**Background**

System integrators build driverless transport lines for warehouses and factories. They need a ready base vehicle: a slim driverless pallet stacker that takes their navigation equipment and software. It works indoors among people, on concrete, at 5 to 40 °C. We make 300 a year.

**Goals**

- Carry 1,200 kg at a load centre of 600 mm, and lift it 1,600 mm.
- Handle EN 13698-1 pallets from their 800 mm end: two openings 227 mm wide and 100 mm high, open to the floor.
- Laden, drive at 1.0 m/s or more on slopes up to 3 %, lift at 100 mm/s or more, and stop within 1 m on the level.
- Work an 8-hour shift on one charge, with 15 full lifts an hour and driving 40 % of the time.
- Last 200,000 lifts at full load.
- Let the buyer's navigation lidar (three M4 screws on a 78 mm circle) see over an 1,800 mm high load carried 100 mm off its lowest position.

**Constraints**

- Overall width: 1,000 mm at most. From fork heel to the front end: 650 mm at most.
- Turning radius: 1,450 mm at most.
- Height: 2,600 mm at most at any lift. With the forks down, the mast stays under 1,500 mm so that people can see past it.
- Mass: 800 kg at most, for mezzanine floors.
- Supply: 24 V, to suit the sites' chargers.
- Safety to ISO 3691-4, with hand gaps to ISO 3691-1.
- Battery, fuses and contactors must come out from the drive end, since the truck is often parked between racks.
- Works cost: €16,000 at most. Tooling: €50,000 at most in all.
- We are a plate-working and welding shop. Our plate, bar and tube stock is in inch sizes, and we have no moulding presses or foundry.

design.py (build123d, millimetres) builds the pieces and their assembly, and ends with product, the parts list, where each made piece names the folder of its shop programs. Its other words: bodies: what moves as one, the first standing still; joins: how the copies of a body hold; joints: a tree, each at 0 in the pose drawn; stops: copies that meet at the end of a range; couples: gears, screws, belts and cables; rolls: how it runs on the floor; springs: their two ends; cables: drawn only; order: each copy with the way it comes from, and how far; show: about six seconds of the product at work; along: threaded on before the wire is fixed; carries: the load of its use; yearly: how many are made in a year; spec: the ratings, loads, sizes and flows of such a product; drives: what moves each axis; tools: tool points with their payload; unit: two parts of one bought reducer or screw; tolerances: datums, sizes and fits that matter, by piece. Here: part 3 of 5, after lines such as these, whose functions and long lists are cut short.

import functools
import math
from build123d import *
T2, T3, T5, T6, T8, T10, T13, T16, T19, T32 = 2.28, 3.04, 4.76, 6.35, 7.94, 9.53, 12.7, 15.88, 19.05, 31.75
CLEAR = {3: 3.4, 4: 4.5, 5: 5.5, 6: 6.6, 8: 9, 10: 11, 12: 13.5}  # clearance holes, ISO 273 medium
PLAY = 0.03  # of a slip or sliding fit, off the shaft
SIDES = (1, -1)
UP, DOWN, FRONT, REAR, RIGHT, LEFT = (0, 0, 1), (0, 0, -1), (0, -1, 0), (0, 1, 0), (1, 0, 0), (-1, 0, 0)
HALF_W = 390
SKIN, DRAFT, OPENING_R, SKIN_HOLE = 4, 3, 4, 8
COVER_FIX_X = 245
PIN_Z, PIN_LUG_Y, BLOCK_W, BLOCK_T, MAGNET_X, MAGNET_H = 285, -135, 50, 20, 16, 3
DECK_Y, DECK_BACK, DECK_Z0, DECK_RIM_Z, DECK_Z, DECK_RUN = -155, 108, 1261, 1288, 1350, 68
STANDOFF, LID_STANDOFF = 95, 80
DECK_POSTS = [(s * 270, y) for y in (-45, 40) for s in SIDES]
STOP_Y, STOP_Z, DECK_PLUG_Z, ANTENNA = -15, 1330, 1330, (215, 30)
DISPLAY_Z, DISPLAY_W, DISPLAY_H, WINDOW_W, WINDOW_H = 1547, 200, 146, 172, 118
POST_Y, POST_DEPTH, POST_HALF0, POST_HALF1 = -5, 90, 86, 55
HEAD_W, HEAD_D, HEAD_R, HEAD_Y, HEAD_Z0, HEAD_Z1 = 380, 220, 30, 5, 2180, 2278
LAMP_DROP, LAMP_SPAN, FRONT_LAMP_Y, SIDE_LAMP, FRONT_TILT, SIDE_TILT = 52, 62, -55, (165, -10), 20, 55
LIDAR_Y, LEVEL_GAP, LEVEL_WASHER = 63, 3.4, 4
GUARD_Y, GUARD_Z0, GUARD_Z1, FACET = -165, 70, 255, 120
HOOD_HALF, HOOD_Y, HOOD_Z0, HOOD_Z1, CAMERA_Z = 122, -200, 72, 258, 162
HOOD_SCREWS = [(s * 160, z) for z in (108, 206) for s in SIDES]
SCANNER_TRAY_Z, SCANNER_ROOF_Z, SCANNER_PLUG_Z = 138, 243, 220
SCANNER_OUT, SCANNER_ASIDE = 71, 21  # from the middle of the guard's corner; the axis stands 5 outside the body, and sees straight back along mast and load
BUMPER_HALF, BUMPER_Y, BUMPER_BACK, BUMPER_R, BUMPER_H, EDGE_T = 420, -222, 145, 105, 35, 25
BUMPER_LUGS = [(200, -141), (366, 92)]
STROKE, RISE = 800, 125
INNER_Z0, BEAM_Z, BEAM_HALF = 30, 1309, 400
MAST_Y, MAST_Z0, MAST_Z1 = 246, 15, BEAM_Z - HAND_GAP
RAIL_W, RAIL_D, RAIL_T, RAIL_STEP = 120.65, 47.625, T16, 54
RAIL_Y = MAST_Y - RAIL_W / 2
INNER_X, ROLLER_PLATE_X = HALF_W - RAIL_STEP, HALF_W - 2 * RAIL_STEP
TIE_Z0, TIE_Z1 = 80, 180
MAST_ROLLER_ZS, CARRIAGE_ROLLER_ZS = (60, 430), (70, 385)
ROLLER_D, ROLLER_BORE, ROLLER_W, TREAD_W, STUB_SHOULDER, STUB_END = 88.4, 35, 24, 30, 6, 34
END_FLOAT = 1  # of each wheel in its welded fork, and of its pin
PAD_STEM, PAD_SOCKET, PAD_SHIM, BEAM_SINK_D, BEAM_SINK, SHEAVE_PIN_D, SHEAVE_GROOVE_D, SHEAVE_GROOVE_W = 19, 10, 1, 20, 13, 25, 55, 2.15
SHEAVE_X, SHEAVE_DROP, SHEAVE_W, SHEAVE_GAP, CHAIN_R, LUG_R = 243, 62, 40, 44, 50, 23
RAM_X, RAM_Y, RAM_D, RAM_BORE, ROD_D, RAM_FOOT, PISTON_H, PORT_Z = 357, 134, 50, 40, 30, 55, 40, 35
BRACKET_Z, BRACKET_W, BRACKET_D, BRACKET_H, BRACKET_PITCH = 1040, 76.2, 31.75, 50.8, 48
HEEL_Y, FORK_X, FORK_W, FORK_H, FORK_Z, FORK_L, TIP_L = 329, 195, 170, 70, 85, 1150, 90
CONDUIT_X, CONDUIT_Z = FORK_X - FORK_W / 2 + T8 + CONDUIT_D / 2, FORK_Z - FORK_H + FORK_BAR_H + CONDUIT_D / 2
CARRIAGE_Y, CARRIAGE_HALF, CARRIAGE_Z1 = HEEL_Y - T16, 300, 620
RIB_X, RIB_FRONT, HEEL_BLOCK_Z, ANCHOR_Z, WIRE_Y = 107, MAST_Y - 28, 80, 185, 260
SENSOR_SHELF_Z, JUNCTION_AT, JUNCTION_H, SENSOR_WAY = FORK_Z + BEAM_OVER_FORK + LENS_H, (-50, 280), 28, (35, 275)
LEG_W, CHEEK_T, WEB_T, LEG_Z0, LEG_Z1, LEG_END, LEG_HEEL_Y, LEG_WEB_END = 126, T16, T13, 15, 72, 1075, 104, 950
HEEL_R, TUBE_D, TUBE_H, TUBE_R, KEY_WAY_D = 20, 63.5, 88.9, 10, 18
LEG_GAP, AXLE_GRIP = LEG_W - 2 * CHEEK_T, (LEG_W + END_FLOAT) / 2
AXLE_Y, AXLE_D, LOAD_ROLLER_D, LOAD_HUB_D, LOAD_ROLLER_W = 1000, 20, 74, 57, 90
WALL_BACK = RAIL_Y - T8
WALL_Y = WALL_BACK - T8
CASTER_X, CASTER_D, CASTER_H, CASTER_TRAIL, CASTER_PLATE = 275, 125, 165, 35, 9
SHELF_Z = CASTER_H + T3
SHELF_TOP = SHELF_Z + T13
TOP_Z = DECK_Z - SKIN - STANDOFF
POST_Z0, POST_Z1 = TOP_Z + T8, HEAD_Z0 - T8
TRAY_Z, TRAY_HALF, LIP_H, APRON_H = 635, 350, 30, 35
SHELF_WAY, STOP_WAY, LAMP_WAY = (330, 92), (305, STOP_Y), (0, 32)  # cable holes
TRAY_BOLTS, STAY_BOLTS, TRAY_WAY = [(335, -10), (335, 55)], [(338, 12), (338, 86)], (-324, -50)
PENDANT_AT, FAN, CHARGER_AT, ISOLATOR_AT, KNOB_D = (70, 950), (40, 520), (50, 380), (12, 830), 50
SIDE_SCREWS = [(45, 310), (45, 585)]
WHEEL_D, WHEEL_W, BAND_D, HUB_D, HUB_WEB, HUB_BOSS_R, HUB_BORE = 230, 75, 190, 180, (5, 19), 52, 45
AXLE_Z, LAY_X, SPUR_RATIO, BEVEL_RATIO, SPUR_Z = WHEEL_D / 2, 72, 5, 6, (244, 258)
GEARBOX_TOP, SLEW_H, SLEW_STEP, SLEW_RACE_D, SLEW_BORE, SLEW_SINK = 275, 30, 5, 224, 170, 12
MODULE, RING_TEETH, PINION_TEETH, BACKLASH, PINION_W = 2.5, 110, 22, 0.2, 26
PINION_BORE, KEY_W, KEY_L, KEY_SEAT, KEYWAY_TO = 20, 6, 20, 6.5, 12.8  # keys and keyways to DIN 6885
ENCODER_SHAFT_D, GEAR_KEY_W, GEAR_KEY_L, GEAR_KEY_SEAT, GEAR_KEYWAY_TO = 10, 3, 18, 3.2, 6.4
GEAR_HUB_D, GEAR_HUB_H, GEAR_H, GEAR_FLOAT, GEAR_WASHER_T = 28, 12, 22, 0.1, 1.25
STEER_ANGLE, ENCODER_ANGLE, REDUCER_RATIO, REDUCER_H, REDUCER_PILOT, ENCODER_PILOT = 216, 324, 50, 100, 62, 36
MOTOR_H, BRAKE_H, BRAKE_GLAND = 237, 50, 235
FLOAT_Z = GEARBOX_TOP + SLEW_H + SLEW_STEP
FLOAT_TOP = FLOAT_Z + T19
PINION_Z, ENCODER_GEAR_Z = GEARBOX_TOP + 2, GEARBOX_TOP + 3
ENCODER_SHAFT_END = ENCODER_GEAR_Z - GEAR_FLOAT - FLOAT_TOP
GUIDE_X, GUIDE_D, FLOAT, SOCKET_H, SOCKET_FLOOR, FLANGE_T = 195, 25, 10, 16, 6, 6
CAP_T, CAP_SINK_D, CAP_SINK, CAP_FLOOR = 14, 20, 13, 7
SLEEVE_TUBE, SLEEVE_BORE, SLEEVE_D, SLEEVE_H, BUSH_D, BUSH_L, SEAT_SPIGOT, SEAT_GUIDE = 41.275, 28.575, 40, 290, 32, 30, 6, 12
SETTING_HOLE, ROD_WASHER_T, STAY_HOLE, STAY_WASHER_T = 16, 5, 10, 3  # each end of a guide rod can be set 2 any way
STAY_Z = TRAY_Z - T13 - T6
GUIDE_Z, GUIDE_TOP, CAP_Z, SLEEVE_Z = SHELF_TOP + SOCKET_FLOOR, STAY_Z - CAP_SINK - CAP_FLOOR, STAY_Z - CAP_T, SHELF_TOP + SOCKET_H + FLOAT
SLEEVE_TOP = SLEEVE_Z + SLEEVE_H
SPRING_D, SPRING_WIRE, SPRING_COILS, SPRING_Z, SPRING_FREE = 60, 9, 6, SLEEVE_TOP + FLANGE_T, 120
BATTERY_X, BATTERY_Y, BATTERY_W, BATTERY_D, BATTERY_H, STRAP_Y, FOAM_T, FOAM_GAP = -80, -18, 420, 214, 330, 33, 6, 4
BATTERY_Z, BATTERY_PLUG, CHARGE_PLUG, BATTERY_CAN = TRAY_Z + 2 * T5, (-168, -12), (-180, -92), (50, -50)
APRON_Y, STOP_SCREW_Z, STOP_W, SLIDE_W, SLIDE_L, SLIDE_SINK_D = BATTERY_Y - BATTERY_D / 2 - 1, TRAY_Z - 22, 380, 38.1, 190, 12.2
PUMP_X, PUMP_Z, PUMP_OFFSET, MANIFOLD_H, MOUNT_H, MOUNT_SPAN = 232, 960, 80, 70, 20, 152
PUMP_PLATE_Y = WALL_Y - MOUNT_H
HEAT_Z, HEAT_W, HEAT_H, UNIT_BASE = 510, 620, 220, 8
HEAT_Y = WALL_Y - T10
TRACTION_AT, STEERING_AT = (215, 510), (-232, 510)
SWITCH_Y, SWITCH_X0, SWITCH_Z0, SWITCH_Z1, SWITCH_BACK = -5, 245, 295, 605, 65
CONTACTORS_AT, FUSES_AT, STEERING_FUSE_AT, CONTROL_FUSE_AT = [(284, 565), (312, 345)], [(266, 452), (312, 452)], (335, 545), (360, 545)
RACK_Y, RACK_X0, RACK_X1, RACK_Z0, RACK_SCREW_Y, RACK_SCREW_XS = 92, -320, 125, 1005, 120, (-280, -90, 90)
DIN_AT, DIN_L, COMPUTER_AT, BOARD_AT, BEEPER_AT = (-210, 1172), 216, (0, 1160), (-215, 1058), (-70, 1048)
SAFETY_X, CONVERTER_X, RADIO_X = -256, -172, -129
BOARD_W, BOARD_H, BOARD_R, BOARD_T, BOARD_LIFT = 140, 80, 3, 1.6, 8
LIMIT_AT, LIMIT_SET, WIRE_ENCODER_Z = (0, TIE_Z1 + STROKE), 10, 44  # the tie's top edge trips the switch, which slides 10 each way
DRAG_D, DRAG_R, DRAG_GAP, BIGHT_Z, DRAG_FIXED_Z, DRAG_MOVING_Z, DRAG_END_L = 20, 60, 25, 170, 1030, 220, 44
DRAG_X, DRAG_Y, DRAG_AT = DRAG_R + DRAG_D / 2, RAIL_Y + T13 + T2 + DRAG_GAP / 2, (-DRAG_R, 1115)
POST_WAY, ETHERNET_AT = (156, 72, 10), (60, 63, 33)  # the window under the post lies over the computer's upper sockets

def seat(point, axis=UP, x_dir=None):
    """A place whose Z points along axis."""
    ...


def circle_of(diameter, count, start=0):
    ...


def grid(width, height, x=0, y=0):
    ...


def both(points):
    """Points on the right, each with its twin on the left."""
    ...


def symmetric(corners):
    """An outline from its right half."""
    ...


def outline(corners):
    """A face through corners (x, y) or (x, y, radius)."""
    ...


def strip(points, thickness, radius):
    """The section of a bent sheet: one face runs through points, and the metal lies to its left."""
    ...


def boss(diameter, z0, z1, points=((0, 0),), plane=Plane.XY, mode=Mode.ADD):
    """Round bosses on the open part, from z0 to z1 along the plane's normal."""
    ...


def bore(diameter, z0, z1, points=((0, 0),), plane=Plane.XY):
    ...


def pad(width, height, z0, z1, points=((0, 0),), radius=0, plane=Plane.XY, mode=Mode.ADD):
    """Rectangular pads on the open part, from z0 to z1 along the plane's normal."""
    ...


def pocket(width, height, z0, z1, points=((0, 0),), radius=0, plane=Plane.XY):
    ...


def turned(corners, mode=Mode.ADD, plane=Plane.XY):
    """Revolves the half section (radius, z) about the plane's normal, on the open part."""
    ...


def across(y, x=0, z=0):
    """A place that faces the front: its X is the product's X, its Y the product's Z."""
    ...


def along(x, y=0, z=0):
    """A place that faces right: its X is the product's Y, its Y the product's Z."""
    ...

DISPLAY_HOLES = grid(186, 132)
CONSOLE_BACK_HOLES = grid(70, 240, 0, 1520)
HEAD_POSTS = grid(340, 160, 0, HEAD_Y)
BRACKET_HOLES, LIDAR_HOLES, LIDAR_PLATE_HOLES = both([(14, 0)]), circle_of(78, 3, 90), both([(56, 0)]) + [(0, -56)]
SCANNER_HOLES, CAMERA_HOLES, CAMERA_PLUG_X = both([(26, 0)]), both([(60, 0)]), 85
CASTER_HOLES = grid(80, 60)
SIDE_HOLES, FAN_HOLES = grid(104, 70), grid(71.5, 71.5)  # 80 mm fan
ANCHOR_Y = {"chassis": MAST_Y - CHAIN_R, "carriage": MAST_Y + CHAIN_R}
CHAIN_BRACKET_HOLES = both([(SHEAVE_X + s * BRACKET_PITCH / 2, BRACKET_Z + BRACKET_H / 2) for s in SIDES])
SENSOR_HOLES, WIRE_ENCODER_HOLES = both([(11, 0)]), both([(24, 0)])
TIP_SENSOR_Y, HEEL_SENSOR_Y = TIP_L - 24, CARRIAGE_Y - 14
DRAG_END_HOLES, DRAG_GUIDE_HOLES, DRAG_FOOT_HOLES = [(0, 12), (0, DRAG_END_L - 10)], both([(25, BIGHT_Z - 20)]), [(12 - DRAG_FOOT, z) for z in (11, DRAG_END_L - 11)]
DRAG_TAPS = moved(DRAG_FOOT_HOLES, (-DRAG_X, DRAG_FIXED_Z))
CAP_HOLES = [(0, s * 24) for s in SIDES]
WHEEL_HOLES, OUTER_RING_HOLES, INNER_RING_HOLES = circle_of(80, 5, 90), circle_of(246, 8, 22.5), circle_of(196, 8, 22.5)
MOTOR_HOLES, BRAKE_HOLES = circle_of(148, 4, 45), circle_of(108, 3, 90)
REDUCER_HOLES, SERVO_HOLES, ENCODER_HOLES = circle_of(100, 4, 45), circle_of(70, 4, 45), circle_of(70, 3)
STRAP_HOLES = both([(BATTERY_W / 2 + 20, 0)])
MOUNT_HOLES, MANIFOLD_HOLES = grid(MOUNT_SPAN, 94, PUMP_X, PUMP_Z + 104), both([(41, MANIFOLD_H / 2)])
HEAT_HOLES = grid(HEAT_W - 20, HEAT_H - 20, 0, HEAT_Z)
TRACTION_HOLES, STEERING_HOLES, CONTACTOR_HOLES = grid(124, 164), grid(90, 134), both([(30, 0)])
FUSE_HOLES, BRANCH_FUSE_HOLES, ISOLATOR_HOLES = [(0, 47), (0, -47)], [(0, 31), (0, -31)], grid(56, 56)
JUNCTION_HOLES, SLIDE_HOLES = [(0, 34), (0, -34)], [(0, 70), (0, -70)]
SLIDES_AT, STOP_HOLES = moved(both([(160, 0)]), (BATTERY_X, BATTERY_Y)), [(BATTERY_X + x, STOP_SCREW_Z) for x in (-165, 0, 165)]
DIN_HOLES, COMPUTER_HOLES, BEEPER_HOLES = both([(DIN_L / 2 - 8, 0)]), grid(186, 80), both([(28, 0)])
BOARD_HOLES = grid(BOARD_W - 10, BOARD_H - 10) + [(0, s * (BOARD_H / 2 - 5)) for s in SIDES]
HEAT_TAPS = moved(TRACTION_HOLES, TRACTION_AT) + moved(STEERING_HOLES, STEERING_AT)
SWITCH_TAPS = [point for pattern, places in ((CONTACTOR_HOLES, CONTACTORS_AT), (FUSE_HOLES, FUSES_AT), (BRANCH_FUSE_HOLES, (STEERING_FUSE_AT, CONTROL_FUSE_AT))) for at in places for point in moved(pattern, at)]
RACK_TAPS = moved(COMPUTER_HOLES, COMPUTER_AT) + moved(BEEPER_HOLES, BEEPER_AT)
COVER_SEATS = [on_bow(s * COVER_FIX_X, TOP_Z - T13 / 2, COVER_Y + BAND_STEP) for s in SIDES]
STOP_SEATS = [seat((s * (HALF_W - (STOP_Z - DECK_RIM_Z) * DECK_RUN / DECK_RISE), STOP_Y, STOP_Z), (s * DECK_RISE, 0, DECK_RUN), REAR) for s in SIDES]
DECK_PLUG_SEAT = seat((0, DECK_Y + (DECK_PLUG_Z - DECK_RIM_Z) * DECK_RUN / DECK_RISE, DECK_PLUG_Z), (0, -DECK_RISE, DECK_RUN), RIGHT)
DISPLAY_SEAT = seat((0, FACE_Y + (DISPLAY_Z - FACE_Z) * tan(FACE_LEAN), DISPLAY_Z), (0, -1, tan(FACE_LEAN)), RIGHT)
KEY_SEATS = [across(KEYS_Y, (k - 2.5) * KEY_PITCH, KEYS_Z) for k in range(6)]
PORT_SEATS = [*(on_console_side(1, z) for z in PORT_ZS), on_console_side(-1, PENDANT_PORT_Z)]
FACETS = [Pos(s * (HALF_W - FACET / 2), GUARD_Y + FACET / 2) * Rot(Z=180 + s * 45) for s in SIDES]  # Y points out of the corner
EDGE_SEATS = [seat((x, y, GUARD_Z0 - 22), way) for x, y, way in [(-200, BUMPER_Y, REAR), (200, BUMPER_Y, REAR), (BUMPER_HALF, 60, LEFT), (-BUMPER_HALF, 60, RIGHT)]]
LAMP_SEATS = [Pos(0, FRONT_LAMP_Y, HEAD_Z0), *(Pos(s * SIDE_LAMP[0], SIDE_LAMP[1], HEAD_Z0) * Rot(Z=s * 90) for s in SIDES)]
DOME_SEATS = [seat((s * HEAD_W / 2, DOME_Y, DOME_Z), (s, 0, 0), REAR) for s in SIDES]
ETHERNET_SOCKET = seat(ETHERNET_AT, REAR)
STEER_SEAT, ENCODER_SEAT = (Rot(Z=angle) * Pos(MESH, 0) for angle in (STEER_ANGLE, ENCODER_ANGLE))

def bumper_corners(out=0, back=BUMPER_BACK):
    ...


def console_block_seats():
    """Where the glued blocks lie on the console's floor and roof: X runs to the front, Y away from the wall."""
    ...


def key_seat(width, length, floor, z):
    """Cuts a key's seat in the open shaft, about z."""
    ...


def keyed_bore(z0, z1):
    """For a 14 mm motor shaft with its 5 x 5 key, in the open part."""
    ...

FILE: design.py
def make_reducer_case():
    with BuildPart() as case:
        pad(90, 90, 0, 10, radius=10)
        boss(REDUCER_PILOT - PLAY, -4, 0)
        boss(80, 10, REDUCER_H - 20)
        pad(64, 64, REDUCER_H - 20, REDUCER_H, radius=8)
        turned([(0, -4), (12.55, -4), (12.55, 11.8), (29, 11.8), (29, 40.2), (12.05, 40.2), (12.05, REDUCER_H - 4), (25.02, REDUCER_H - 4), (25.02, REDUCER_H), (0, REDUCER_H)], Mode.SUBTRACT)
        bore(CLEAR[6], 0, 10, REDUCER_HOLES)
        bore(5, REDUCER_H - 12, REDUCER_H, SERVO_HOLES)
    return case.part


def make_reducer_output():
    end = PINION_Z - FLOAT_TOP + 0.5
    shoulder, shank = PINION_Z + PINION_W - FLOAT_TOP, (PINION_BORE - PLAY) / 2
    with BuildPart() as output:
        turned([(0, end), (shank - 0.5, end), (shank, end + 0.5), (shank, shoulder), (12.5, shoulder), (12.5, 12), (28, 12), (28, 40), (0, 40)])
        key_seat(KEY_W, KEY_L, KEY_SEAT, shoulder - PINION_W / 2)
        bore(8, end, end + 20)
    return output.part


def make_reducer_input():
    with BuildPart() as sun:
        boss(24, 40.5, REDUCER_H - 5)
        keyed_bore(REDUCER_H - 30, REDUCER_H)
    return sun.part


def make_servo_stator():
    with BuildPart() as servo:
        pad(60, 60, 0, 108, radius=4)
        boss(50, -3, 0)
        pad(56, 56, 108, 130, radius=12)
        pad(14, 22, 80, 102, [(37, 0)], 2)
        pad(14, 18, 110, 126, [(35, 0)], 2)
        pocket(16, 16, 8, 130, circle_of(78, 4, 45), 4)
        bore(CLEAR[5], 0, 8, SERVO_HOLES)
        bore(14.1, -3, 104)
        bore(31, 13.8, 94.2)
    return servo.part


def make_servo_rotor():
    with BuildPart() as rotor:
        turned([(0, -30), (6.5, -30), (7, -29.5), (7, 14), (15, 14), (15, 94), (7, 94), (7, 103), (0, 103)])
        pad(5, 5, -28, -8, [(6.5, 0)])
    return rotor.part


def make_encoder_body():
    pilot = (ENCODER_PILOT - PLAY) / 2
    with BuildPart() as encoder:
        turned([(7.05, -10), (pilot, -10), (pilot, 0), (40, 0), (40, 4), (29, 4), (29, 52, 4), (0, 52), (0, 20.2), (10.1, 20.2), (10.1, 9.8), (7.05, 9.8)])
        boss(12, 52, 64, [(12, 0)])
        bore(CLEAR[4], 0, 4, ENCODER_HOLES)
    return encoder.part


def make_encoder_shaft():
    end, shank = ENCODER_SHAFT_END, (ENCODER_SHAFT_D - PLAY) / 2
    shoulder = end + GEAR_FLOAT + GEAR_H
    with BuildPart() as shaft:
        turned([(0, end), (shank - 0.3, end), (shank, end + 0.3), (shank, shoulder), (7, shoulder), (7, 10), (10, 10), (10, 20), (0, 20)])
        key_seat(GEAR_KEY_W, GEAR_KEY_L, GEAR_KEY_SEAT, shoulder - GEAR_H / 2)
        bore(4, end, end + 10)
    return shaft.part


def make_guide_rod():
    length = GUIDE_TOP - GUIDE_Z
    with BuildPart() as rod:
        boss(GUIDE_D - PLAY, 0, length)
        chamfer(rod.edges().filter_by(GeomType.CIRCLE), 1)
        bore(12, 0, 30)
        bore(12, length - 30, length)
    return rod.part


def make_guide_bush():
    """25 x 32 x 30 to ISO 4379, with graphite plugs."""
    inner, outer = GUIDE_D / 2 + 0.025, BUSH_D / 2 + 0.02
    with BuildPart() as bush:
        turned([(inner + 0.5, 0), (outer - 0.5, 0), (outer, 0.5), (outer, BUSH_L - 0.5), (outer - 0.5, BUSH_L), (inner + 0.5, BUSH_L), (inner, BUSH_L - 0.5), (inner, 0.5)])
    return bush.part


def make_caster_plate():
    under = CASTER_H - CASTER_PLATE
    with BuildPart() as plate:
        pad(105, 85, under, CASTER_H, radius=8)
        turned([(0, under - 12), (30, under - 12), (30, under - 5), (24, under - 5), (24, under), (0, under)])
        bore(CLEAR[10], under, CASTER_H, CASTER_HOLES)
    return plate.part


def make_caster_fork():
    under, axle = CASTER_H - CASTER_PLATE, (CASTER_TRAIL, CASTER_D / 2)
    with BuildPart() as fork:
        boss(76, under - 20, under - 0.1)
        for x in (-28, 23):
            with BuildSketch(Plane.YZ.offset(x)):
                add(outline([(-24, under - 20), (axle[0] - 16, axle[1] - 16, 12), (axle[0] + 20, axle[1] - 16, 12), (24, under - 20)]))
            extrude(amount=5)
        boss(15, -28, 28, [axle], Plane.YZ)
        boss(24, -31, -28, [axle], Plane.YZ)
        boss(24, 28, 31, [axle], Plane.YZ)
        turned([(0, under - 12.1), (30.05, under - 12.1), (30.05, under - 4.95), (24.05, under - 4.95), (24.05, under), (0, under)], Mode.SUBTRACT)
    return fork.part


def make_caster_wheel():
    half = [(7.55, 22.8), (18, 22.8), (21, 10), (44, 10), (47, 22), (CASTER_D / 2, 22, 5)]
    with BuildPart() as wheel:
        turned([*half, *((c[0], -c[1], *c[2:]) for c in half[::-1])])
    return wheel.part


# ---------------------------------------------------------------- bought supply, hydraulics and controls
def make_battery():
    with BuildPart() as battery:
        pad(BATTERY_W, BATTERY_D, 0, BATTERY_H, radius=8)
        chamfer(battery.edges().group_by(Axis.Z)[-1], 3)
        pocket(110, 30, BATTERY_H - 22, BATTERY_H, both([(130, -62)]), 8)
        pad(110, 12, BATTERY_H - 8, BATTERY_H, both([(130, -62)]))
        pad(70, 56, BATTERY_H, BATTERY_H + 30, [BATTERY_PLUG], 4)  # 350 A plug
        pad(44, 26, BATTERY_H, BATTERY_H + 24, [CHARGE_PLUG], 4)  # 120 A charging plug
        boss(14, BATTERY_H, BATTERY_H + 14, [BATTERY_CAN])
    return battery.part


def make_manifold():
    """Check, relief and manual lowering valves lie inside; the coils work the holding and the proportional valve."""
    with BuildPart() as block:
        pad(120, 55 + PUMP_OFFSET, 0, MANIFOLD_H, [(0, (PUMP_OFFSET - 55) / 2)], 3)
        boss(36, 55, 105, both([(32, MANIFOLD_H / 2)]), Plane.XZ)
        boss(24, 105, 116, both([(32, MANIFOLD_H / 2)]), Plane.XZ)
        pad(24, 28, MANIFOLD_H / 2, MANIFOLD_H + 6, both([(32, -80)]), 2)
        boss(16, 55, 75, [(0, 14)], Plane.XZ)
        boss(19, -94, 94, [(10, MANIFOLD_H / 2)], Plane.YZ)  # ports G1/4, with elbows
        boss(16, -5, MANIFOLD_H / 2, both([(84, 10)]))
        bore(10, -PUMP_OFFSET, 18 - PUMP_OFFSET, MANIFOLD_HOLES, Plane.XZ)
    return block.part


def make_pump_motor():
    with BuildPart() as motor:
        turned([(0, 0), (55, 0), (55, 14), (57, 14), (57, 160), (55, 160), (55, 192, 8), (0, 192)])
        boss(14, 45, 72, both([(20, 140)]), Plane.XZ)
    return motor.part


def make_oil_tank():
    """Its gear pump hangs inside."""
    with BuildPart() as tank:
        turned([(0, -282), (75, -282, 20), (75, -22, 10), (54, -14), (54, 0), (0, 0), (0, -95), (30, -95), (30, -25), (72, -27, 7), (72, -279, 17), (0, -279)])
        boss(32, 73, 96, [(0, -55)], Plane.XZ)
    return tank.part


def make_traction_controller():
    with BuildPart() as unit:
        pad(150, 180, 0, UNIT_BASE, radius=6)
        pad(132, 146, UNIT_BASE, 50, radius=10)
        fillet(unit.edges().group_by(Axis.Z)[-1], 4)
        boss(16, 50, 60, [(x, -50) for x in range(-48, 49, 24)])
        pad(56, 24, 50, 62, [(0, 45)], 4)
        bore(CLEAR[5], 0, UNIT_BASE, TRACTION_HOLES)
    return unit.part


def make_steering_controller():
    with BuildPart() as unit:
        pad(110, 150, 0, UNIT_BASE, radius=5)
        pad(100, 116, UNIT_BASE, 40, radius=6)
        fillet(unit.edges().group_by(Axis.Z)[-1], 3)
        pad(22, 16, 40, 50, [(x, y) for x in (-30, 0, 30) for y in (-35, 35)], 2)
        bore(CLEAR[5], 0, UNIT_BASE, STEERING_HOLES)
    return unit.part


def make_contactor():
    with BuildPart() as unit:
        pad(74, 30, 0, UNIT_BASE, radius=5)
        pad(44, 74, 0, 52, radius=6)
        boss(14, 52, 62, [(0, 22), (0, -22)])
        pad(14, 8, 20, 34, [(0, -41)])
        bore(CLEAR[5], 0, UNIT_BASE, CONTACTOR_HOLES)
    return unit.part


def make_fuse_holder():
    with BuildPart() as unit:
        pad(32, 110, 0, UNIT_BASE, radius=5)
        pad(28, 78, UNIT_BASE, 24, radius=4)
        pad(20, 28, 24, 34, radius=3)
        boss(13, 24, 40, [(0, 28), (0, -28)])
        bore(CLEAR[5], 0, UNIT_BASE, FUSE_HOLES)
    return unit.part


def make_branch_fuse():
    with BuildPart() as unit:
        pad(22, 74, 0, UNIT_BASE, radius=5)
        pad(20, 48, UNIT_BASE, 18, radius=3)
        pad(12, 14, 18, 25, radius=2)
        boss(10, 18, 30, [(0, 15), (0, -15)])
        bore(CLEAR[5], 0, UNIT_BASE, BRANCH_FUSE_HOLES)
    return unit.part


def make_isolator():
    """Its knob stands outside the left side panel."""
    with BuildPart() as unit:
        pad(70, 70, 0, UNIT_BASE, radius=6)
        boss(58, UNIT_BASE, 42)
        boss(KNOB_D, -T5 - 2, 0)
        pad(12, KNOB_D - 4, -T5 - 22, -T5 - 2, radius=5)
        boss(18, -38, 38, [(0, 25)], Plane.XZ)
        bore(CLEAR[5], 0, UNIT_BASE, ISOLATOR_HOLES)
    return unit.part


def make_fan():
    with BuildPart() as fan:
        pad(80, 80, 0, 25.4, radius=5)
        bore(76, 0, 25.4)
        boss(34, 0, 23)
        with BuildSketch():
            Rectangle(78, 4)
            Rectangle(4, 78)
        extrude(amount=3)
        with PolarLocations(26, 7), Locations(Pos(Z=14) * Rot(X=35)):
            Box(21, 20, 1.5)
        bore(CLEAR[4], 0, 25.4, FAN_HOLES)
    return fan.part


def make_din_rail():
    """Top-hat rail 35 x 7.5 to EN 60715."""
    with BuildPart() as hat:
        with BuildSketch(Plane.YZ):
            add(outline(symmetric([(13.5, 0), (13.5, 6.5), (17.5, 6.5), (17.5, 7.5), (12.5, 7.5), (12.5, 1)])))
        extrude(amount=DIN_L / 2, both=True)
        bore(CLEAR[4], 0, 1, DIN_HOLES)
    return hat.part


def rail_module(width):
    """A case that snaps on the 35 mm rail, with plug-in terminals above and below."""
    with BuildPart() as case:
        pad(width, 92, 4, 100, radius=2)
        pocket(width, 35.1, 6.4, 7.5)
        pocket(width, 34, 4, 6.4)
        pad(width - 8, 14, 100, 110, [(0, 34), (0, -34)], 1)
    return case.part


def make_safety_controller():
    return rail_module(112)


def make_converter():
    return rail_module(50)


def make_radio():
    return rail_module(30)


def make_computer():
    with BuildPart() as computer:
        pad(200, 100, 0, T3, radius=4)
        pad(170, 110, 0, 55, radius=4)
        pocket(4, 110, 46, 55, [(x, 0) for x in range(-72, 73, 9)])
        pad(18, 8, 24, 42, [(x, y) for x in range(-60, 61, 30) for y in (-59, 59) if x != ETHERNET_AT[0] or y < 0])
        boss(16, -8, 0, plane=Plane(ETHERNET_SOCKET))
        bore(12, -8, 0, plane=Plane(ETHERNET_SOCKET))
        bore(CLEAR[4], 0, T3, COMPUTER_HOLES)
    return computer.part


def make_ethernet_plug():
    with BuildPart() as plug:
        turned([(0, -7), (6, -7), (6, 0), (7.5, 0), (7.5, 12), (6.5, 12), (6.5, 28), (4, 38), (0, 38)])
    return plug.part


def make_beeper():
    with BuildPart() as beeper:
        pad(68, 14, 0, T3, radius=5)
        boss(44, 0, 30)
        bore(10, 26, 30)
        bore(CLEAR[4], 0, T3, BEEPER_HOLES)
    return beeper.part


def make_charging_plate():
    with BuildPart() as plate:
        pad(122, 110, 0, 7, radius=6)
        pad(86, 110, 7, 14, radius=4)
        boss(26, -10, 0)
        bore(CLEAR[4], 0, 7, SIDE_HOLES)
        bore(8, 2, 14, grid(50, 52))
    return plate.part

def make_charging_contact():
    with BuildPart() as contact:
        pad(76, 34, 0, 3, radius=3)
        boss(8, -11, 0, both([(25, 0)]))
    return contact.part


# ---------------------------------------------------------------- bought sensors, lamps and controls on the outside
def make_scanner():
    """It hangs from its roof, the window below; Y points out."""
    with BuildPart() as scanner:
        with BuildSketch():
            with Locations((0, -20)):
                Rectangle(80, 40)
            fillet(vertices().group_by(Axis.Y)[0], 10)
            Circle(40)
        extrude(amount=-48)
        turned([(0, -48), (37, -48), (37, -54), (36, -54), (28, -90), (30, -90), (30, -96, 2), (0, -96)])
        boss(14, 40, 52, [(0, SCANNER_PLUG_Z - SCANNER_ROOF_Z)], Plane.XZ)
        bore(5, -12, 0, SCANNER_HOLES)
    return scanner.part


def make_camera():
    with BuildPart() as camera:
        pad(206, 30, 0, 28, radius=12)
        bore(16, 25, 28, [(x, 0) for x in (-75, -25, 15, 70)])
        boss(12, -14, 0, [(CAMERA_PLUG_X, 0)])
        bore(4, 0, 10, CAMERA_HOLES)
    return camera.part


def make_safety_edge():
    """A rubber switch profile on an aluminium foot."""
    with BuildPart() as edge:
        with BuildSketch(Plane.XY.offset(GUARD_Z0)):
            add(strip(bumper_corners(T3 + EDGE_T), EDGE_T, BUMPER_R + T3))
        extrude(amount=-BUMPER_H)
        outside = BUMPER_R + T3 + EDGE_T
        arcs = [e for e in edge.edges().filter_by(GeomType.CIRCLE) if abs(e.radius - outside) < 0.01]
        fillet(arcs, 10)
        for place in EDGE_SEATS:
            bore(5, -T3 - 10, -T3, plane=Plane(place))
    return edge.part


def make_display():
    with BuildPart() as display:
        pad(DISPLAY_W, DISPLAY_H, 0, 7, radius=6)
        chamfer(display.edges().group_by(Axis.Z)[-1], 2)
        pad(WINDOW_W - 2, WINDOW_H - 2, -32, 0, radius=5)
        pad(30, 12, -38, -32, [(0, -40)])
        pocket(158, 94, 5, 7)
        bore(3, 0, 5, DISPLAY_HOLES)
    return display.part


def make_screen():
    with BuildPart() as screen:
        pad(158, 94, 0, 1.5)
    return screen.part


def barrel(diameter, depth):
    """The threaded barrel and contact block of a panel control, on the open part."""
    boss(diameter, -14, 0)
    boss(diameter - 3, -depth, -14)


def make_push_button():
    with BuildPart() as button:
        turned([(0, 0), (14.5, 0), (14.5, 3), (12, 6), (10.5, 6), (10.5, 4), (10, 4), (10, 7, 1), (0, 7)])
        barrel(22, 36)
    return button.part


def make_service_socket():
    with BuildPart() as socket:
        pad(32, 32, 0, 4, radius=5)
        barrel(22, 30)
        bore(15, -8, 4)
    return socket.part


def make_key_switch():
    """With its key, and the spare that hangs from it."""
    with BuildPart() as switch:
        turned([(0, 0), (14.5, 0), (14.5, 4), (11, 9), (0, 9)])
        barrel(22, 36)
        pad(2.5, 8, 9, 16)
        pad(22, 16, -1.25, 1.25, [(0, 23)], 6, Plane.YZ)
        pad(30, 7, 1.25, 3.25, [(-21, 25)], 2, Plane.YZ)
    return switch.part


def make_stop_button():
    with BuildPart() as button:
        turned([(0, 0), (15, 0), (15, 5), (10, 5), (10, 11), (20, 11), (20, 18, 3), (10, 22), (0, 22)])
        barrel(22, 34)
    return button.part


def make_deck_plug():
    with BuildPart() as plug:
        turned([(0, 0), (14, 0), (14, 1.5), (11, 3), (0, 3)])
        boss(22, -14, 0)
    return plug.part


def make_port():
    with BuildPart() as port:
        boss(17, 0, 3)
        boss(13, 3, 16)
        boss(12, -13, 0)
    return port.part


def make_antenna():
    with BuildPart() as antenna:
        turned([(0, -13), (6, -13), (6, 0), (10, 0), (10, 22), (6.5, 30), (5, 240, 4), (0, 240)])
    return antenna.part


def make_dome_lamp():
    with BuildPart() as lamp:
        turned([(0, 0), (28, 0), (28, 8), (30, 9), (30, 38, 27), (0, 38)])
        barrel(22, 20)
    return lamp.part


def make_lamp_body():
    """Its beam runs along Z, and it tilts about X."""
    with BuildPart() as lamp:
        turned([(0, -25), (24, -25, 4), (26, 12), (29, 14), (29, 25), (0, 25)])
        for z in (-18, -11):
            turned([(22, z), (30, z), (30, z + 3), (22, z + 3)], Mode.SUBTRACT)
        boss(16, -LAMP_SPAN / 2, LAMP_SPAN / 2, plane=Plane.YZ)
        for s in SIDES:
            bore(5, s * (LAMP_SPAN / 2 - 11), s * LAMP_SPAN / 2, plane=Plane.YZ)
    return lamp.part


def make_lamp_lens():
    with BuildPart() as lens:
        with BuildSketch(Plane.XZ):
            with BuildLine():
                RadiusArc((26, 0), (0, 9), -42)
                Polyline((0, 9), (0, 0), (26, 0))
            make_face()
        revolve(axis=Axis.Z)
    return lens.part


def make_lidar():
    with BuildPart() as lidar:
        turned([(0, 0), (44, 0), (44, 4), (33, 4), (33, 18), (30, 20), (28, 40, 10), (0, 40)])
        boss(14, -14, 0)
        bore(CLEAR[4], 0, 4, LIDAR_HOLES)
    return lidar.part


def make_pendant():
    """Its wide head rests on the holder; the third stop button stands on it."""
    with BuildPart() as pendant:
        pad(58, 120, 1, 31, [(0, -10)], 12)
        pad(78, 64, 1, 36, [(0, 82)], 3)
        boss(14, 70, 88, [(0, 16)], Plane.XZ)
        boss(28, 36, 44, [(0, 90)])
        boss(12, 36, 38, [(x, 62) for x in (-24, -8, 8, 24)])
    return pendant.part


# ---------------------------------------------------------------- where each copy stands
MAST_UP, FORKS_UP = Pos(Z=RISE), Pos(Z=2 * RISE)


def handed(z, thickness):
    """A lying plate on the right, and the same plate turned over on the left."""
    return [Pos(Z=z), seat((0, 0, z + thickness), DOWN, LEFT)]


def sided(x, thickness, y=0, z=0):
    """An upright plate from x outward, on the right and on the left."""
    return [along(x, y, z), along(-x - thickness, y, z)]


def outward(x, y, z):
    return [seat((s * x, y, z), (s, 0, 0), REAR) for s in SIDES]


def on(places, points=((0, 0),), z=0, flipped=False):
    """Places at the points of each place, z along its axis."""
    return [place * Pos(*point, z) * Rot(X=180 * flipped) for place in (places if isinstance(places, list) else [places]) for point in points]


HOME = [Location()]
CHEEK_XS = [s * FORK_X + t * LEG_W / 2 - CHEEK_T * (t > 0) for s in SIDES for t in SIDES]
STUBS = [*(MAST_UP * at for z in MAST_ROLLER_ZS for at in outward(INNER_X, MAST_Y, z)), *(FORKS_UP * at for z in CARRIAGE_ROLLER_ZS for at in outward(ROLLER_PLATE_X, MAST_Y, z))]
SHEAVES = outward(SHEAVE_X, MAST_Y, BEAM_Z - SHEAVE_DROP + RISE)
LOAD_ROLLERS = outward(FORK_X, AXLE_Y, LOAD_ROLLER_D / 2)
CASTERS, GUIDES = ([Pos(s * x, 0) for s in SIDES] for x in (CASTER_X, GUIDE_X))
RAMS = [Pos(s * RAM_X, RAM_Y, SHELF_TOP) * Rot(Z=90 + s * 90) for s in SIDES]
ANCHOR_SEATS = [*((Pos(s * SHEAVE_X, ANCHOR_Y["chassis"], BRACKET_Z), BRACKET_H) for s in SIDES), *((FORKS_UP * Pos(s * SHEAVE_X, ANCHOR_Y["carriage"], ANCHOR_Z), T19) for s in SIDES)]
ANCHOR_RISE, NUT_H = 20, 10.8
TIPS = [FORKS_UP * Pos(s * FORK_X, HEEL_Y + FORK_L - TIP_L, FORK_Z - T8) for s in SIDES]
SENSORS = [*(at * Pos(0, TIP_SENSOR_Y) * Rot(Y=180) for at in TIPS), FORKS_UP * Pos(0, HEEL_SENSOR_Y, SENSOR_SHELF_Z) * Rot(Y=180)]
JUNCTION = FORKS_UP * Pos(*JUNCTION_AT, SENSOR_SHELF_Z + T13) * Rot(Z=-90)
DRAG_ENDS = [along(-DRAG_X, DRAG_Y, DRAG_FIXED_Z), FORKS_UP * seat((DRAG_X, DRAG_Y, DRAG_MOVING_Z), LEFT, FRONT)]
DRAG_POSTS = on(MAST_UP * across(DRAG_Y - DRAG_GAP / 2), DRAG_GUIDE_HOLES, flipped=True)
WHEEL, GEARBOX_FACE = along(0, 0, AXLE_Z), Pos(Z=GEARBOX_TOP)
REDUCER, SERVO, ENCODER = STEER_SEAT * Pos(Z=FLOAT_TOP), STEER_SEAT * Pos(Z=FLOAT_TOP + REDUCER_H) * Rot(Z=-90), ENCODER_SEAT * Pos(Z=FLOAT_TOP)
HALF_TOOTH = Rot(Z=180 / PINION_TEETH)
PINION, ENCODER_GEAR = STEER_SEAT * Pos(Z=PINION_Z) * HALF_TOOTH, ENCODER_SEAT * Pos(Z=ENCODER_GEAR_Z) * HALF_TOOTH
BATTERY, STRAP, SLIDES = Pos(BATTERY_X, BATTERY_Y, BATTERY_Z), Pos(BATTERY_X, STRAP_Y, TRAY_Z + T5), on(Pos(Z=TRAY_Z + T5), SLIDES_AT)
PUMP = Pos(PUMP_X, PUMP_PLATE_Y - T8 - PUMP_OFFSET, PUMP_Z)
BOARD = across(RACK_Y - BOARD_LIFT, *BOARD_AT)
CHARGER, PENDANT = (seat((-HALF_W, *at), LEFT, FRONT) for at in (CHARGER_AT, PENDANT_AT))
FAN_SEAT, ISOLATOR = (along(T5 - HALF_W, *at) for at in (FAN, ISOLATOR_AT))
SCANNERS = [facet * Pos(-s * SCANNER_ASIDE, SCANNER_OUT, SCANNER_ROOF_Z) for s, facet in zip(SIDES, FACETS)]
LAMPS = [at * Pos(Z=-LAMP_DROP) * Rot(X=90 + tilt) for at, tilt in zip(LAMP_SEATS, (FRONT_TILT, SIDE_TILT, SIDE_TILT))]
LID_Z = HEAD_Z0 + T6 + LID_STANDOFF
LIDAR_SEAT = Pos(0, LIDAR_Y, LID_Z + T5 + LEVEL_GAP)
TUBE_SEAT = Pos(0, WALL_Y - TUBE_D / 2, SHELF_Z - TUBE_H / 2)
ANTENNA_SEAT = Pos(*ANTENNA, DECK_Z)

PLACES = {
    "Bulkhead": [across(WALL_BACK)],
    "Rail spacer": [across(RAIL_Y, s * (HALF_W - RAIL_D / 2), (MAST_Z0 + MAST_Z1) / 2) for s in SIDES],
    "Outer rail": [seat((s * HALF_W, MAST_Y, MAST_Z0), UP, (0, s, 0)) for s in SIDES],
    "Leg cheek": [along(x) for x in CHEEK_XS],
    "Leg web": [Pos(s * FORK_X, (LEG_HEEL_Y + HEEL_R + LEG_WEB_END) / 2, z) for s in SIDES for z in (LEG_Z1 - WEB_T, LEG_Z0)],
    "Leg nose": [along(s * FORK_X - LEG_GAP / 2, LEG_END - 17, LEG_Z0 + 22) for s in SIDES],
    "Heel tube": on(TUBE_SEAT, both([(FORK_X, 0)])),
    "Side tube": [TUBE_SEAT * at for at in handed(0, 0)],
    "Caster shelf": handed(SHELF_Z, T13),
    "Rod socket": on(GUIDES, z=SHELF_TOP),
    "Pin lug": [across(PIN_LUG_Y + T13, s * COVER_FIX_X) for s in SIDES],
    "Base guard": HOME,
    "Bumper lug": [Pos(x, y, GUARD_Z0) * Rot(Z=90 * (y > 0)) for x, y in both(BUMPER_LUGS)],
    "Scanner roof": [facet * at for facet, at in zip(FACETS, handed(SCANNER_ROOF_Z, T5)[::-1])],
    "Scanner tray": [facet * at for facet, at in zip(FACETS, handed(SCANNER_TRAY_Z, T5)[::-1])],
    "Side panel": [along(HALF_W - T5)],
    "Service panel": [along(-HALF_W)],
    "Ledge": handed(TRAY_Z - T13, T13),
    "Top plate": [Pos(Z=TOP_Z - T13)],
    "Mast grommet": [across(WALL_BACK, *DRAG_AT)],
    "Deck grommet": on(Pos(Z=TOP_Z - T13), both([STOP_WAY])),
    "Shelf grommet": [Pos(-SHELF_WAY[0], SHELF_WAY[1], SHELF_Z), FORKS_UP * Pos(*SENSOR_WAY, SENSOR_SHELF_Z)],
    "Cover pin": [across(PIN_LUG_Y + T13, s * COVER_FIX_X, PIN_Z) for s in SIDES],
    "Load hub": LOAD_ROLLERS,
    "Load tyre": LOAD_ROLLERS,
    "Load bearing outer": [at * Pos(Z=z) for at in LOAD_ROLLERS for z in (LOAD_ROLLER_W / 2 - 14, -LOAD_ROLLER_W / 2)],
    "Axle spacer": [at * Pos(Z=z) for at in LOAD_ROLLERS for z in (LOAD_ROLLER_W / 2, (END_FLOAT - LEG_GAP) / 2)],
    "Load axle": LOAD_ROLLERS,
    "Axle clip": [at * Rot(X=turn) * Pos(Z=AXLE_GRIP + 0.05) for at in LOAD_ROLLERS for turn in (0, 180)],
    "Caster shim": on(CASTERS, z=CASTER_H),
    "Caster plate": CASTERS,
    "Caster fork": CASTERS,
    "Caster wheel": [at * along(0, CASTER_TRAIL, CASTER_D / 2) for at in CASTERS],
    "Inner rail": [MAST_UP * seat((s * INNER_X, MAST_Y, INNER_Z0), UP, (0, s, 0)) for s in SIDES],
    "Mast tie": [MAST_UP * across(RAIL_Y + T13, 0, (TIE_Z0 + TIE_Z1) / 2)],
    "Cross beam": [MAST_UP * Pos(Z=BEAM_Z)],
    "Sheave lug": [along(s * SHEAVE_X + x, MAST_Y, BEAM_Z - SHEAVE_DROP + RISE) for s in SIDES for x in (SHEAVE_GAP / 2, -SHEAVE_GAP / 2 - T13)],
    "Roller stub": STUBS,
    "Pad shim": on(STUBS, z=STUB_END),
    "Thrust pad": on(STUBS, z=STUB_END + PAD_SHIM),
    "Mast roller": on(STUBS, z=STUB_SHOULDER),
    "Roller clip": on(STUBS, z=STUB_SHOULDER + ROLLER_W),
    "Sheave": SHEAVES,
    "Sheave bearing outer": [at * Pos(Z=z) for at in SHEAVES for z in (-15, 0)],
    "Sheave clip": on(SHEAVES, z=15),
    "Sheave spacer": [at * Pos(Z=z) for at in SHEAVES for z in (15, (END_FLOAT - SHEAVE_GAP) / 2)],
    "Sheave pin": on(SHEAVES, z=-(SHEAVE_GAP + END_FLOAT) / 2 - T13),
    "Pin clip": on(SHEAVES, z=(SHEAVE_GAP + END_FLOAT) / 2 + T13 + 0.05),
    "Cylinder barrel": RAMS,
    "Piston rod": on(RAMS, z=RAM_FOOT + RISE),
    "Burst valve": [at * along(RAM_D / 2 - 2.5, 0, PORT_Z) for at in RAMS],
    "Chain bracket": [Pos(s * SHEAVE_X, WALL_BACK + BRACKET_D / 2, BRACKET_Z + BRACKET_H / 2) for s in SIDES],
    "Chain anchor": [at * Pos(Z=high + ANCHOR_RISE) for at, high in ANCHOR_SEATS],
    "Anchor lock nut": [at * Pos(Z=high) for at, high in ANCHOR_SEATS],
    "Anchor nut": [at * Rot(X=180) for at, _ in ANCHOR_SEATS],
    "Height encoder": [Pos(0, WALL_BACK, WIRE_ENCODER_Z)],
    "Limit switch": [across(WALL_BACK + 5, *LIMIT_AT)],
    "Limit switch nut": [across(WALL_Y, *LIMIT_AT), across(WALL_BACK, *LIMIT_AT) * Rot(X=180)],
    "Carriage plate": [FORKS_UP * across(HEEL_Y)],
    "Roller plate": [FORKS_UP * at for at in sided(ROLLER_PLATE_X - T16, T16)],
    "Carriage rib": [FORKS_UP * at for at in sided(RIB_X, T19)],
    "Heel block": [FORKS_UP * at for at in handed(HEEL_BLOCK_Z, T32)],
    "Anchor beam": [FORKS_UP * at for at in handed(ANCHOR_Z, T19)],
    "Sensor shelf": [FORKS_UP * Pos(Z=SENSOR_SHELF_Z)],
    "Junction box": [JUNCTION],
    "Drag arm": [FORKS_UP * along(DRAG_X, 0, DRAG_MOVING_Z)],
    "Drag bracket": [Pos(-DRAG_X, 0, DRAG_FIXED_Z)],
    "Drag end": DRAG_ENDS,
    "Drag guide": [MAST_UP * Pos(0, DRAG_Y - s * DRAG_GAP / 2) * Rot(Z=90 + s * 90) for s in SIDES],
    "Drag guide standoff": DRAG_POSTS,
    "Fork": [FORKS_UP * Pos(s * FORK_X, HEEL_Y, FORK_Z) for s in SIDES],
    "Fork bar": [FORKS_UP * Pos(s * FORK_X, 0) * at for s in SIDES for at in sided(FORK_W / 2 - 2 * T8, T8, HEEL_Y, FORK_Z - FORK_H)],
    "Fork conduit": [FORKS_UP * seat((s * CONDUIT_X, CARRIAGE_Y, CONDUIT_Z), REAR) for s in SIDES],
    "Fork tip": TIPS,
    "Fork nose": TIPS,
    "Photo sensor": SENSORS,
    "Wire eye": [FORKS_UP * seat((0, WIRE_Y, SENSOR_SHELF_Z), DOWN)],
    "Guide rod": on(GUIDES, z=GUIDE_Z),
    "Guide stay": handed(STAY_Z, T6),
    "Rod washer": on(GUIDES, z=SHELF_Z, flipped=True),
    "Stay washer": on(GUIDES, CAP_HOLES, STAY_Z + T6),
    "Float plate": [Pos(Z=FLOAT_Z)],
    "Guide sleeve": on(GUIDES, z=SLEEVE_Z),
    "Guide bush": on(GUIDES, z=SLEEVE_Z + BUSH_L, flipped=True) + on(GUIDES, z=SLEEVE_TOP - SEAT_SPIGOT - BUSH_L),
    "Spring seat": on(GUIDES, z=SLEEVE_TOP),
    "Float spring": on(GUIDES, z=SPRING_Z),
    "Spring cap": on(GUIDES, z=CAP_Z),
    "Slewing inner ring": [GEARBOX_FACE],
    "Slewing outer ring": [GEARBOX_FACE],
    "Gearbox case": HOME,
    "Gearbox input": HOME,
    "Gearbox layshaft": [Pos(LAY_X, 0)],
    "Gearbox output": [WHEEL],
    "Drive hub": [WHEEL],
    "Tyre band": [WHEEL],
    "Drive tyre": [WHEEL],
    "Traction stator": [GEARBOX_FACE],
    "Traction rotor": [GEARBOX_FACE],
    "Brake body": on(GEARBOX_FACE, z=MOTOR_H),
    "Brake disc": on(GEARBOX_FACE, z=MOTOR_H),
    "Reducer case": [REDUCER],
    "Reducer input": [REDUCER * Rot(Z=-90)],
    "Reducer output": [REDUCER * HALF_TOOTH],
    "Pinion key": [PINION * Pos(KEY_SEAT, 0, PINION_W / 2)],
    "Steering pinion": [PINION],
    "Pinion washer": on(PINION, flipped=True),
    "Servo stator": [SERVO],
    "Servo rotor": [SERVO],
    "Encoder body": [ENCODER],
    "Encoder shaft": [ENCODER * HALF_TOOTH],
    "Encoder key": [ENCODER_GEAR * Pos(GEAR_KEY_SEAT, 0, GEAR_H / 2)],
    "Encoder gear": [ENCODER_GEAR],
    "Gear washer": on(ENCODER_GEAR, z=-GEAR_FLOAT, flipped=True),
    "Heat plate": [across(WALL_Y)],
    "Traction controller": [across(HEAT_Y, *TRACTION_AT)],
    "Steering controller": [across(HEAT_Y, *STEERING_AT)],
    "Switch panel": HOME,
    "Contactor": on(across(SWITCH_Y), CONTACTORS_AT),
    "Fuse holder": on(across(SWITCH_Y), FUSES_AT),
    "Steering fuse": [across(SWITCH_Y, *STEERING_FUSE_AT)],
    "Control fuse": [across(SWITCH_Y, *CONTROL_FUSE_AT)],
    "Isolator": [ISOLATOR],
    "Fan": [FAN_SEAT],
    "Battery tray": [Pos(Z=TRAY_Z)],
    "Slide strip": SLIDES,
    "Battery": [BATTERY],
    "Battery stop": [across(APRON_Y)],
    "Battery strap": [STRAP],
    "Strap foam": on(STRAP, z=T5 + BATTERY_H + FOAM_GAP),
    "Clinch nut": on(STRAP, STRAP_HOLES, -T5, True) + on(across(POST_Y + T3), CONSOLE_BACK_HOLES, flipped=True) + on(across(APRON_Y + T5), STOP_HOLES, flipped=True),
    "Rubber mount": on(across(WALL_Y), MOUNT_HOLES),
    "Pump plate": [across(PUMP_PLATE_Y)],
    "Manifold": [PUMP],
    "Pump motor": on(PUMP, z=MANIFOLD_H),
    "Oil tank": [PUMP],
    "Control rack": HOME,
    "DIN rail": [across(RACK_Y, *DIN_AT)],
    "Safety controller": [across(RACK_Y, SAFETY_X, DIN_AT[1])],
    "Converter": [across(RACK_Y, CONVERTER_X, DIN_AT[1])],
    "Radio": [across(RACK_Y, RADIO_X, DIN_AT[1])],
    "Computer": [across(RACK_Y, *COMPUTER_AT)],
    "Ethernet plug": [across(RACK_Y, *COMPUTER_AT) * ETHERNET_SOCKET],
    "Beeper": [across(RACK_Y, *BEEPER_AT)],
    "Board standoff": on(BOARD, BOARD_HOLES, -BOARD_LIFT),
    "Output board": [BOARD],
    "Charging plate": [CHARGER],
    "Plus contact": on(CHARGER, [(0, 26)], 14),
    "Minus contact": on(CHARGER, [(0, -26)], 14),
    "Pendant holder": [PENDANT],
    "Pendant": [PENDANT],
    "Scanner": SCANNERS,
    "Camera": [across(GUARD_Y, 0, CAMERA_Z)],
    "Camera hood": HOME,
    "Bumper plate": [Pos(Z=GUARD_Z0 - T5)],
    "Bumper rail": HOME,
    "Safety edge": HOME,
    "Front cover": HOME,
    "Cover block": [seat((s * COVER_FIX_X, 0, PIN_Z - s * BLOCK_T / 2), (0, 0, s), (s, 0, 0)) for s in SIDES],
    "Cover magnet": on([across(PIN_LUG_Y, s * COVER_FIX_X, PIN_Z) for s in SIDES], both([(MAGNET_X, 0)])),
    "Cover washer": COVER_SEATS + on(Pos(Z=DECK_Z), DECK_POSTS),
    "Standoff": on(Pos(Z=TOP_Z), DECK_POSTS),
    "Deck": HOME,
    "Stop button": STOP_SEATS,
    "Deck plug": [DECK_PLUG_SEAT],
    "Antenna": [ANTENNA_SEAT],
    "Post foot": [Pos(Z=TOP_Z)],
    "Post": HOME,
    "Post back": [across(POST_Y + POST_DEPTH)],
    "Post cap": [Pos(Z=POST_Z1)],
    "Console back": [across(POST_Y)],
    "Console": HOME,
    "Console block": console_block_seats(),
    "Display": [DISPLAY_SEAT],
    "Screen": on(DISPLAY_SEAT, z=5),
    "Push button": KEY_SEATS[:4],
    "Service socket": KEY_SEATS[4:5],
    "Key switch": KEY_SEATS[5:],
    "Port": PORT_SEATS,
    "Ring nut": on(KEY_SEATS + STOP_SEATS, z=-SKIN, flipped=True) + on(DOME_SEATS, z=-T2, flipped=True) + on(DECK_PLUG_SEAT, z=-SKIN, flipped=True),
    "Port nut": on(PORT_SEATS + [ANTENNA_SEAT], z=-SKIN, flipped=True),
    "Head floor": [Pos(Z=HEAD_Z0)],
    "Lamp gland": on(LAMP_SEATS, [LAMP_WAY], T6),
    "Head band": HOME,
    "Lid standoff": on(Pos(Z=HEAD_Z0 + T6), HEAD_POSTS),
    "Head lid": [Pos(Z=LID_Z)],
    "Dome lamp": DOME_SEATS,
    "Lamp bracket": LAMP_SEATS,
    "Lamp body": LAMPS,
    "Lamp lens": on(LAMPS, z=25),
    "Levelling washer": on(LIDAR_SEAT, LIDAR_PLATE_HOLES, -(LEVEL_GAP + LEVEL_WASHER) / 2),
    "Lidar plate": [LIDAR_SEAT],
    "Lidar": on(LIDAR_SEAT, z=T6),
}
PLACES |= {"Load bearing inner": PLACES["Load bearing outer"], "Sheave bearing inner": PLACES["Sheave bearing outer"], "Roller inner": PLACES["Mast roller"]}

# Standard, diameter, length and places
# Every screw in metal goes in with medium thread locker, which the joins leave out
SCREWS = {
    "Caster bolt": ("ISO4762", 10, 25, on(CASTERS, CASTER_HOLES, CASTER_H - CASTER_PLATE, True)),
    "Rod foot bolt": ("ISO4762", 12, 45, on(GUIDES, z=SHELF_Z - ROD_WASHER_T, flipped=True)),
    "Spring cap bolt": ("ISO4762", 12, 35, on(GUIDES, z=GUIDE_TOP + CAP_FLOOR)),
    "Stay screw": ("ISO4762", 6, 20, on(GUIDES, CAP_HOLES, STAY_Z + T6 + STAY_WASHER_T)),
    "Stay bolt": ("ISO4762", 8, 16, on(Pos(Z=STAY_Z), both(STAY_BOLTS), flipped=True)),
    "Cylinder screw": ("ISO4762", 10, 30, on(RAMS, z=-T13, flipped=True)),
    "Rod screw": ("ISO4762", 12, 40, on(MAST_UP, both([(RAM_X, RAM_Y)]), BEAM_Z + T32 - BEAM_SINK)),
    "Chain bracket screw": ("ISO4762", 12, 30, on(across(WALL_Y), CHAIN_BRACKET_HOLES)),
    "Height encoder screw": ("ISO4762", 5, 16, on(across(WALL_Y, 0, WIRE_ENCODER_Z), WIRE_ENCODER_HOLES)),
    "Sensor screw": ("ISO4762", 4, 25, on(SENSORS, SENSOR_HOLES, 20)),
    "Junction screw": ("ISO4762", 4, 16, on(JUNCTION, JUNCTION_HOLES, UNIT_BASE)),
    "Drag bracket screw": ("ISO4762", 6, 12, on(across(WALL_BACK + T5), DRAG_TAPS, flipped=True)),
    "Drag end screw": ("ISO7380", 4, 8, on(DRAG_ENDS, DRAG_END_HOLES, T3)),
    "Drag guide screw": ("ISO7380", 6, 12, on(DRAG_POSTS, z=DRAG_GAP + T2)),
    "Wheel bolt": ("ISO4762", 10, 25, on(WHEEL, WHEEL_HOLES, HUB_WEB[0], True)),
    "Outer ring screw": ("ISO4762", 8, 30, on(GEARBOX_FACE, OUTER_RING_HOLES, SLEW_H - SLEW_SINK)),
    "Inner ring screw": ("ISO4762", 8, 35, on(Pos(Z=FLOAT_TOP), INNER_RING_HOLES)),
    "Motor screw": ("ISO4762", 6, 20, on(GEARBOX_FACE, MOTOR_HOLES, 12)),
    "Brake screw": ("ISO4762", 6, 60, on(GEARBOX_FACE, BRAKE_HOLES, MOTOR_H + BRAKE_H)),
    "Reducer screw": ("ISO4762", 6, 25, on(REDUCER, REDUCER_HOLES, 10)),
    "Servo screw": ("ISO4762", 5, 16, on(SERVO, SERVO_HOLES, 8)),
    "Pinion screw": ("ISO4762", 8, 16, on(PINION, z=-2, flipped=True)),
    "Encoder screw": ("ISO4762", 4, 12, on(ENCODER, ENCODER_HOLES, 4)),
    "Gear screw": ("ISO4762", 4, 10, on(ENCODER_GEAR, z=-GEAR_FLOAT - GEAR_WASHER_T, flipped=True)),
    "Controller screw": ("ISO4762", 5, 16, on(across(HEAT_Y), HEAT_TAPS, UNIT_BASE)),
    "Switchgear screw": ("ISO4762", 5, 12, on(across(SWITCH_Y), SWITCH_TAPS, UNIT_BASE)),
    "Side screw": ("ISO7380", 6, 10, on(along(HALF_W), SIDE_SCREWS)),
    "Isolator screw": ("ISO4762", 5, 12, on(ISOLATOR, ISOLATOR_HOLES, UNIT_BASE)),
    "Heat plate screw": ("ISO4762", 6, 16, on(across(HEAT_Y), HEAT_HOLES)),
    "Fan screw": ("ISO4762", 4, 30, on(FAN_SEAT, FAN_HOLES, 25.4)),

    "Tray bolt": ("ISO4762", 8, 16, on(Pos(Z=TRAY_Z + T5), both(TRAY_BOLTS))),
    "Slide screw": ("ISO10642", 5, 10, on(SLIDES, SLIDE_HOLES, T5 - 0.5)),
    "Stop screw": ("ISO4762", 6, 16, on(across(APRON_Y), STOP_HOLES, T5)),
    "Strap screw": ("ISO4762", 6, 16, on(STRAP, STRAP_HOLES, T3)),
    "Manifold screw": ("ISO4762", 10, 25, on(across(PUMP_PLATE_Y, PUMP_X, PUMP_Z), MANIFOLD_HOLES, flipped=True)),
    "Mount screw": ("ISO4762", 8, 16, on(across(PUMP_PLATE_Y), MOUNT_HOLES, T8)),
    "Rack unit screw": ("ISO4762", 4, 8, on(across(RACK_Y), RACK_TAPS, T3)),
    "DIN rail screw": ("ISO7380", 4, 6, on(across(RACK_Y, *DIN_AT), DIN_HOLES, 1)),
    "Board screw": ("ISO4762", 3, 6, on(BOARD, BOARD_HOLES, BOARD_T)),
    "Rack screw": ("ISO4762", 4, 20, on(Pos(Z=TOP_Z), [(x, RACK_SCREW_Y) for x in RACK_SCREW_XS])),
    "Charger screw": ("ISO7380", 4, 12, on(CHARGER, SIDE_HOLES, 7)),
    "Holder screw": ("ISO7380", 4, 8, on(PENDANT, SIDE_HOLES, T2)),
    "Scanner screw": ("ISO7380", 5, 12, on(SCANNERS, SCANNER_HOLES, T5)),
    "Camera screw": ("ISO4762", 4, 12, on(across(GUARD_Y + T6, 0, CAMERA_Z), CAMERA_HOLES, flipped=True)),
    "Hood screw": ("ISO7380", 6, 10, on(across(GUARD_Y), HOOD_SCREWS, T2)),
    "Edge screw": ("ISO7380", 5, 10, EDGE_SEATS),
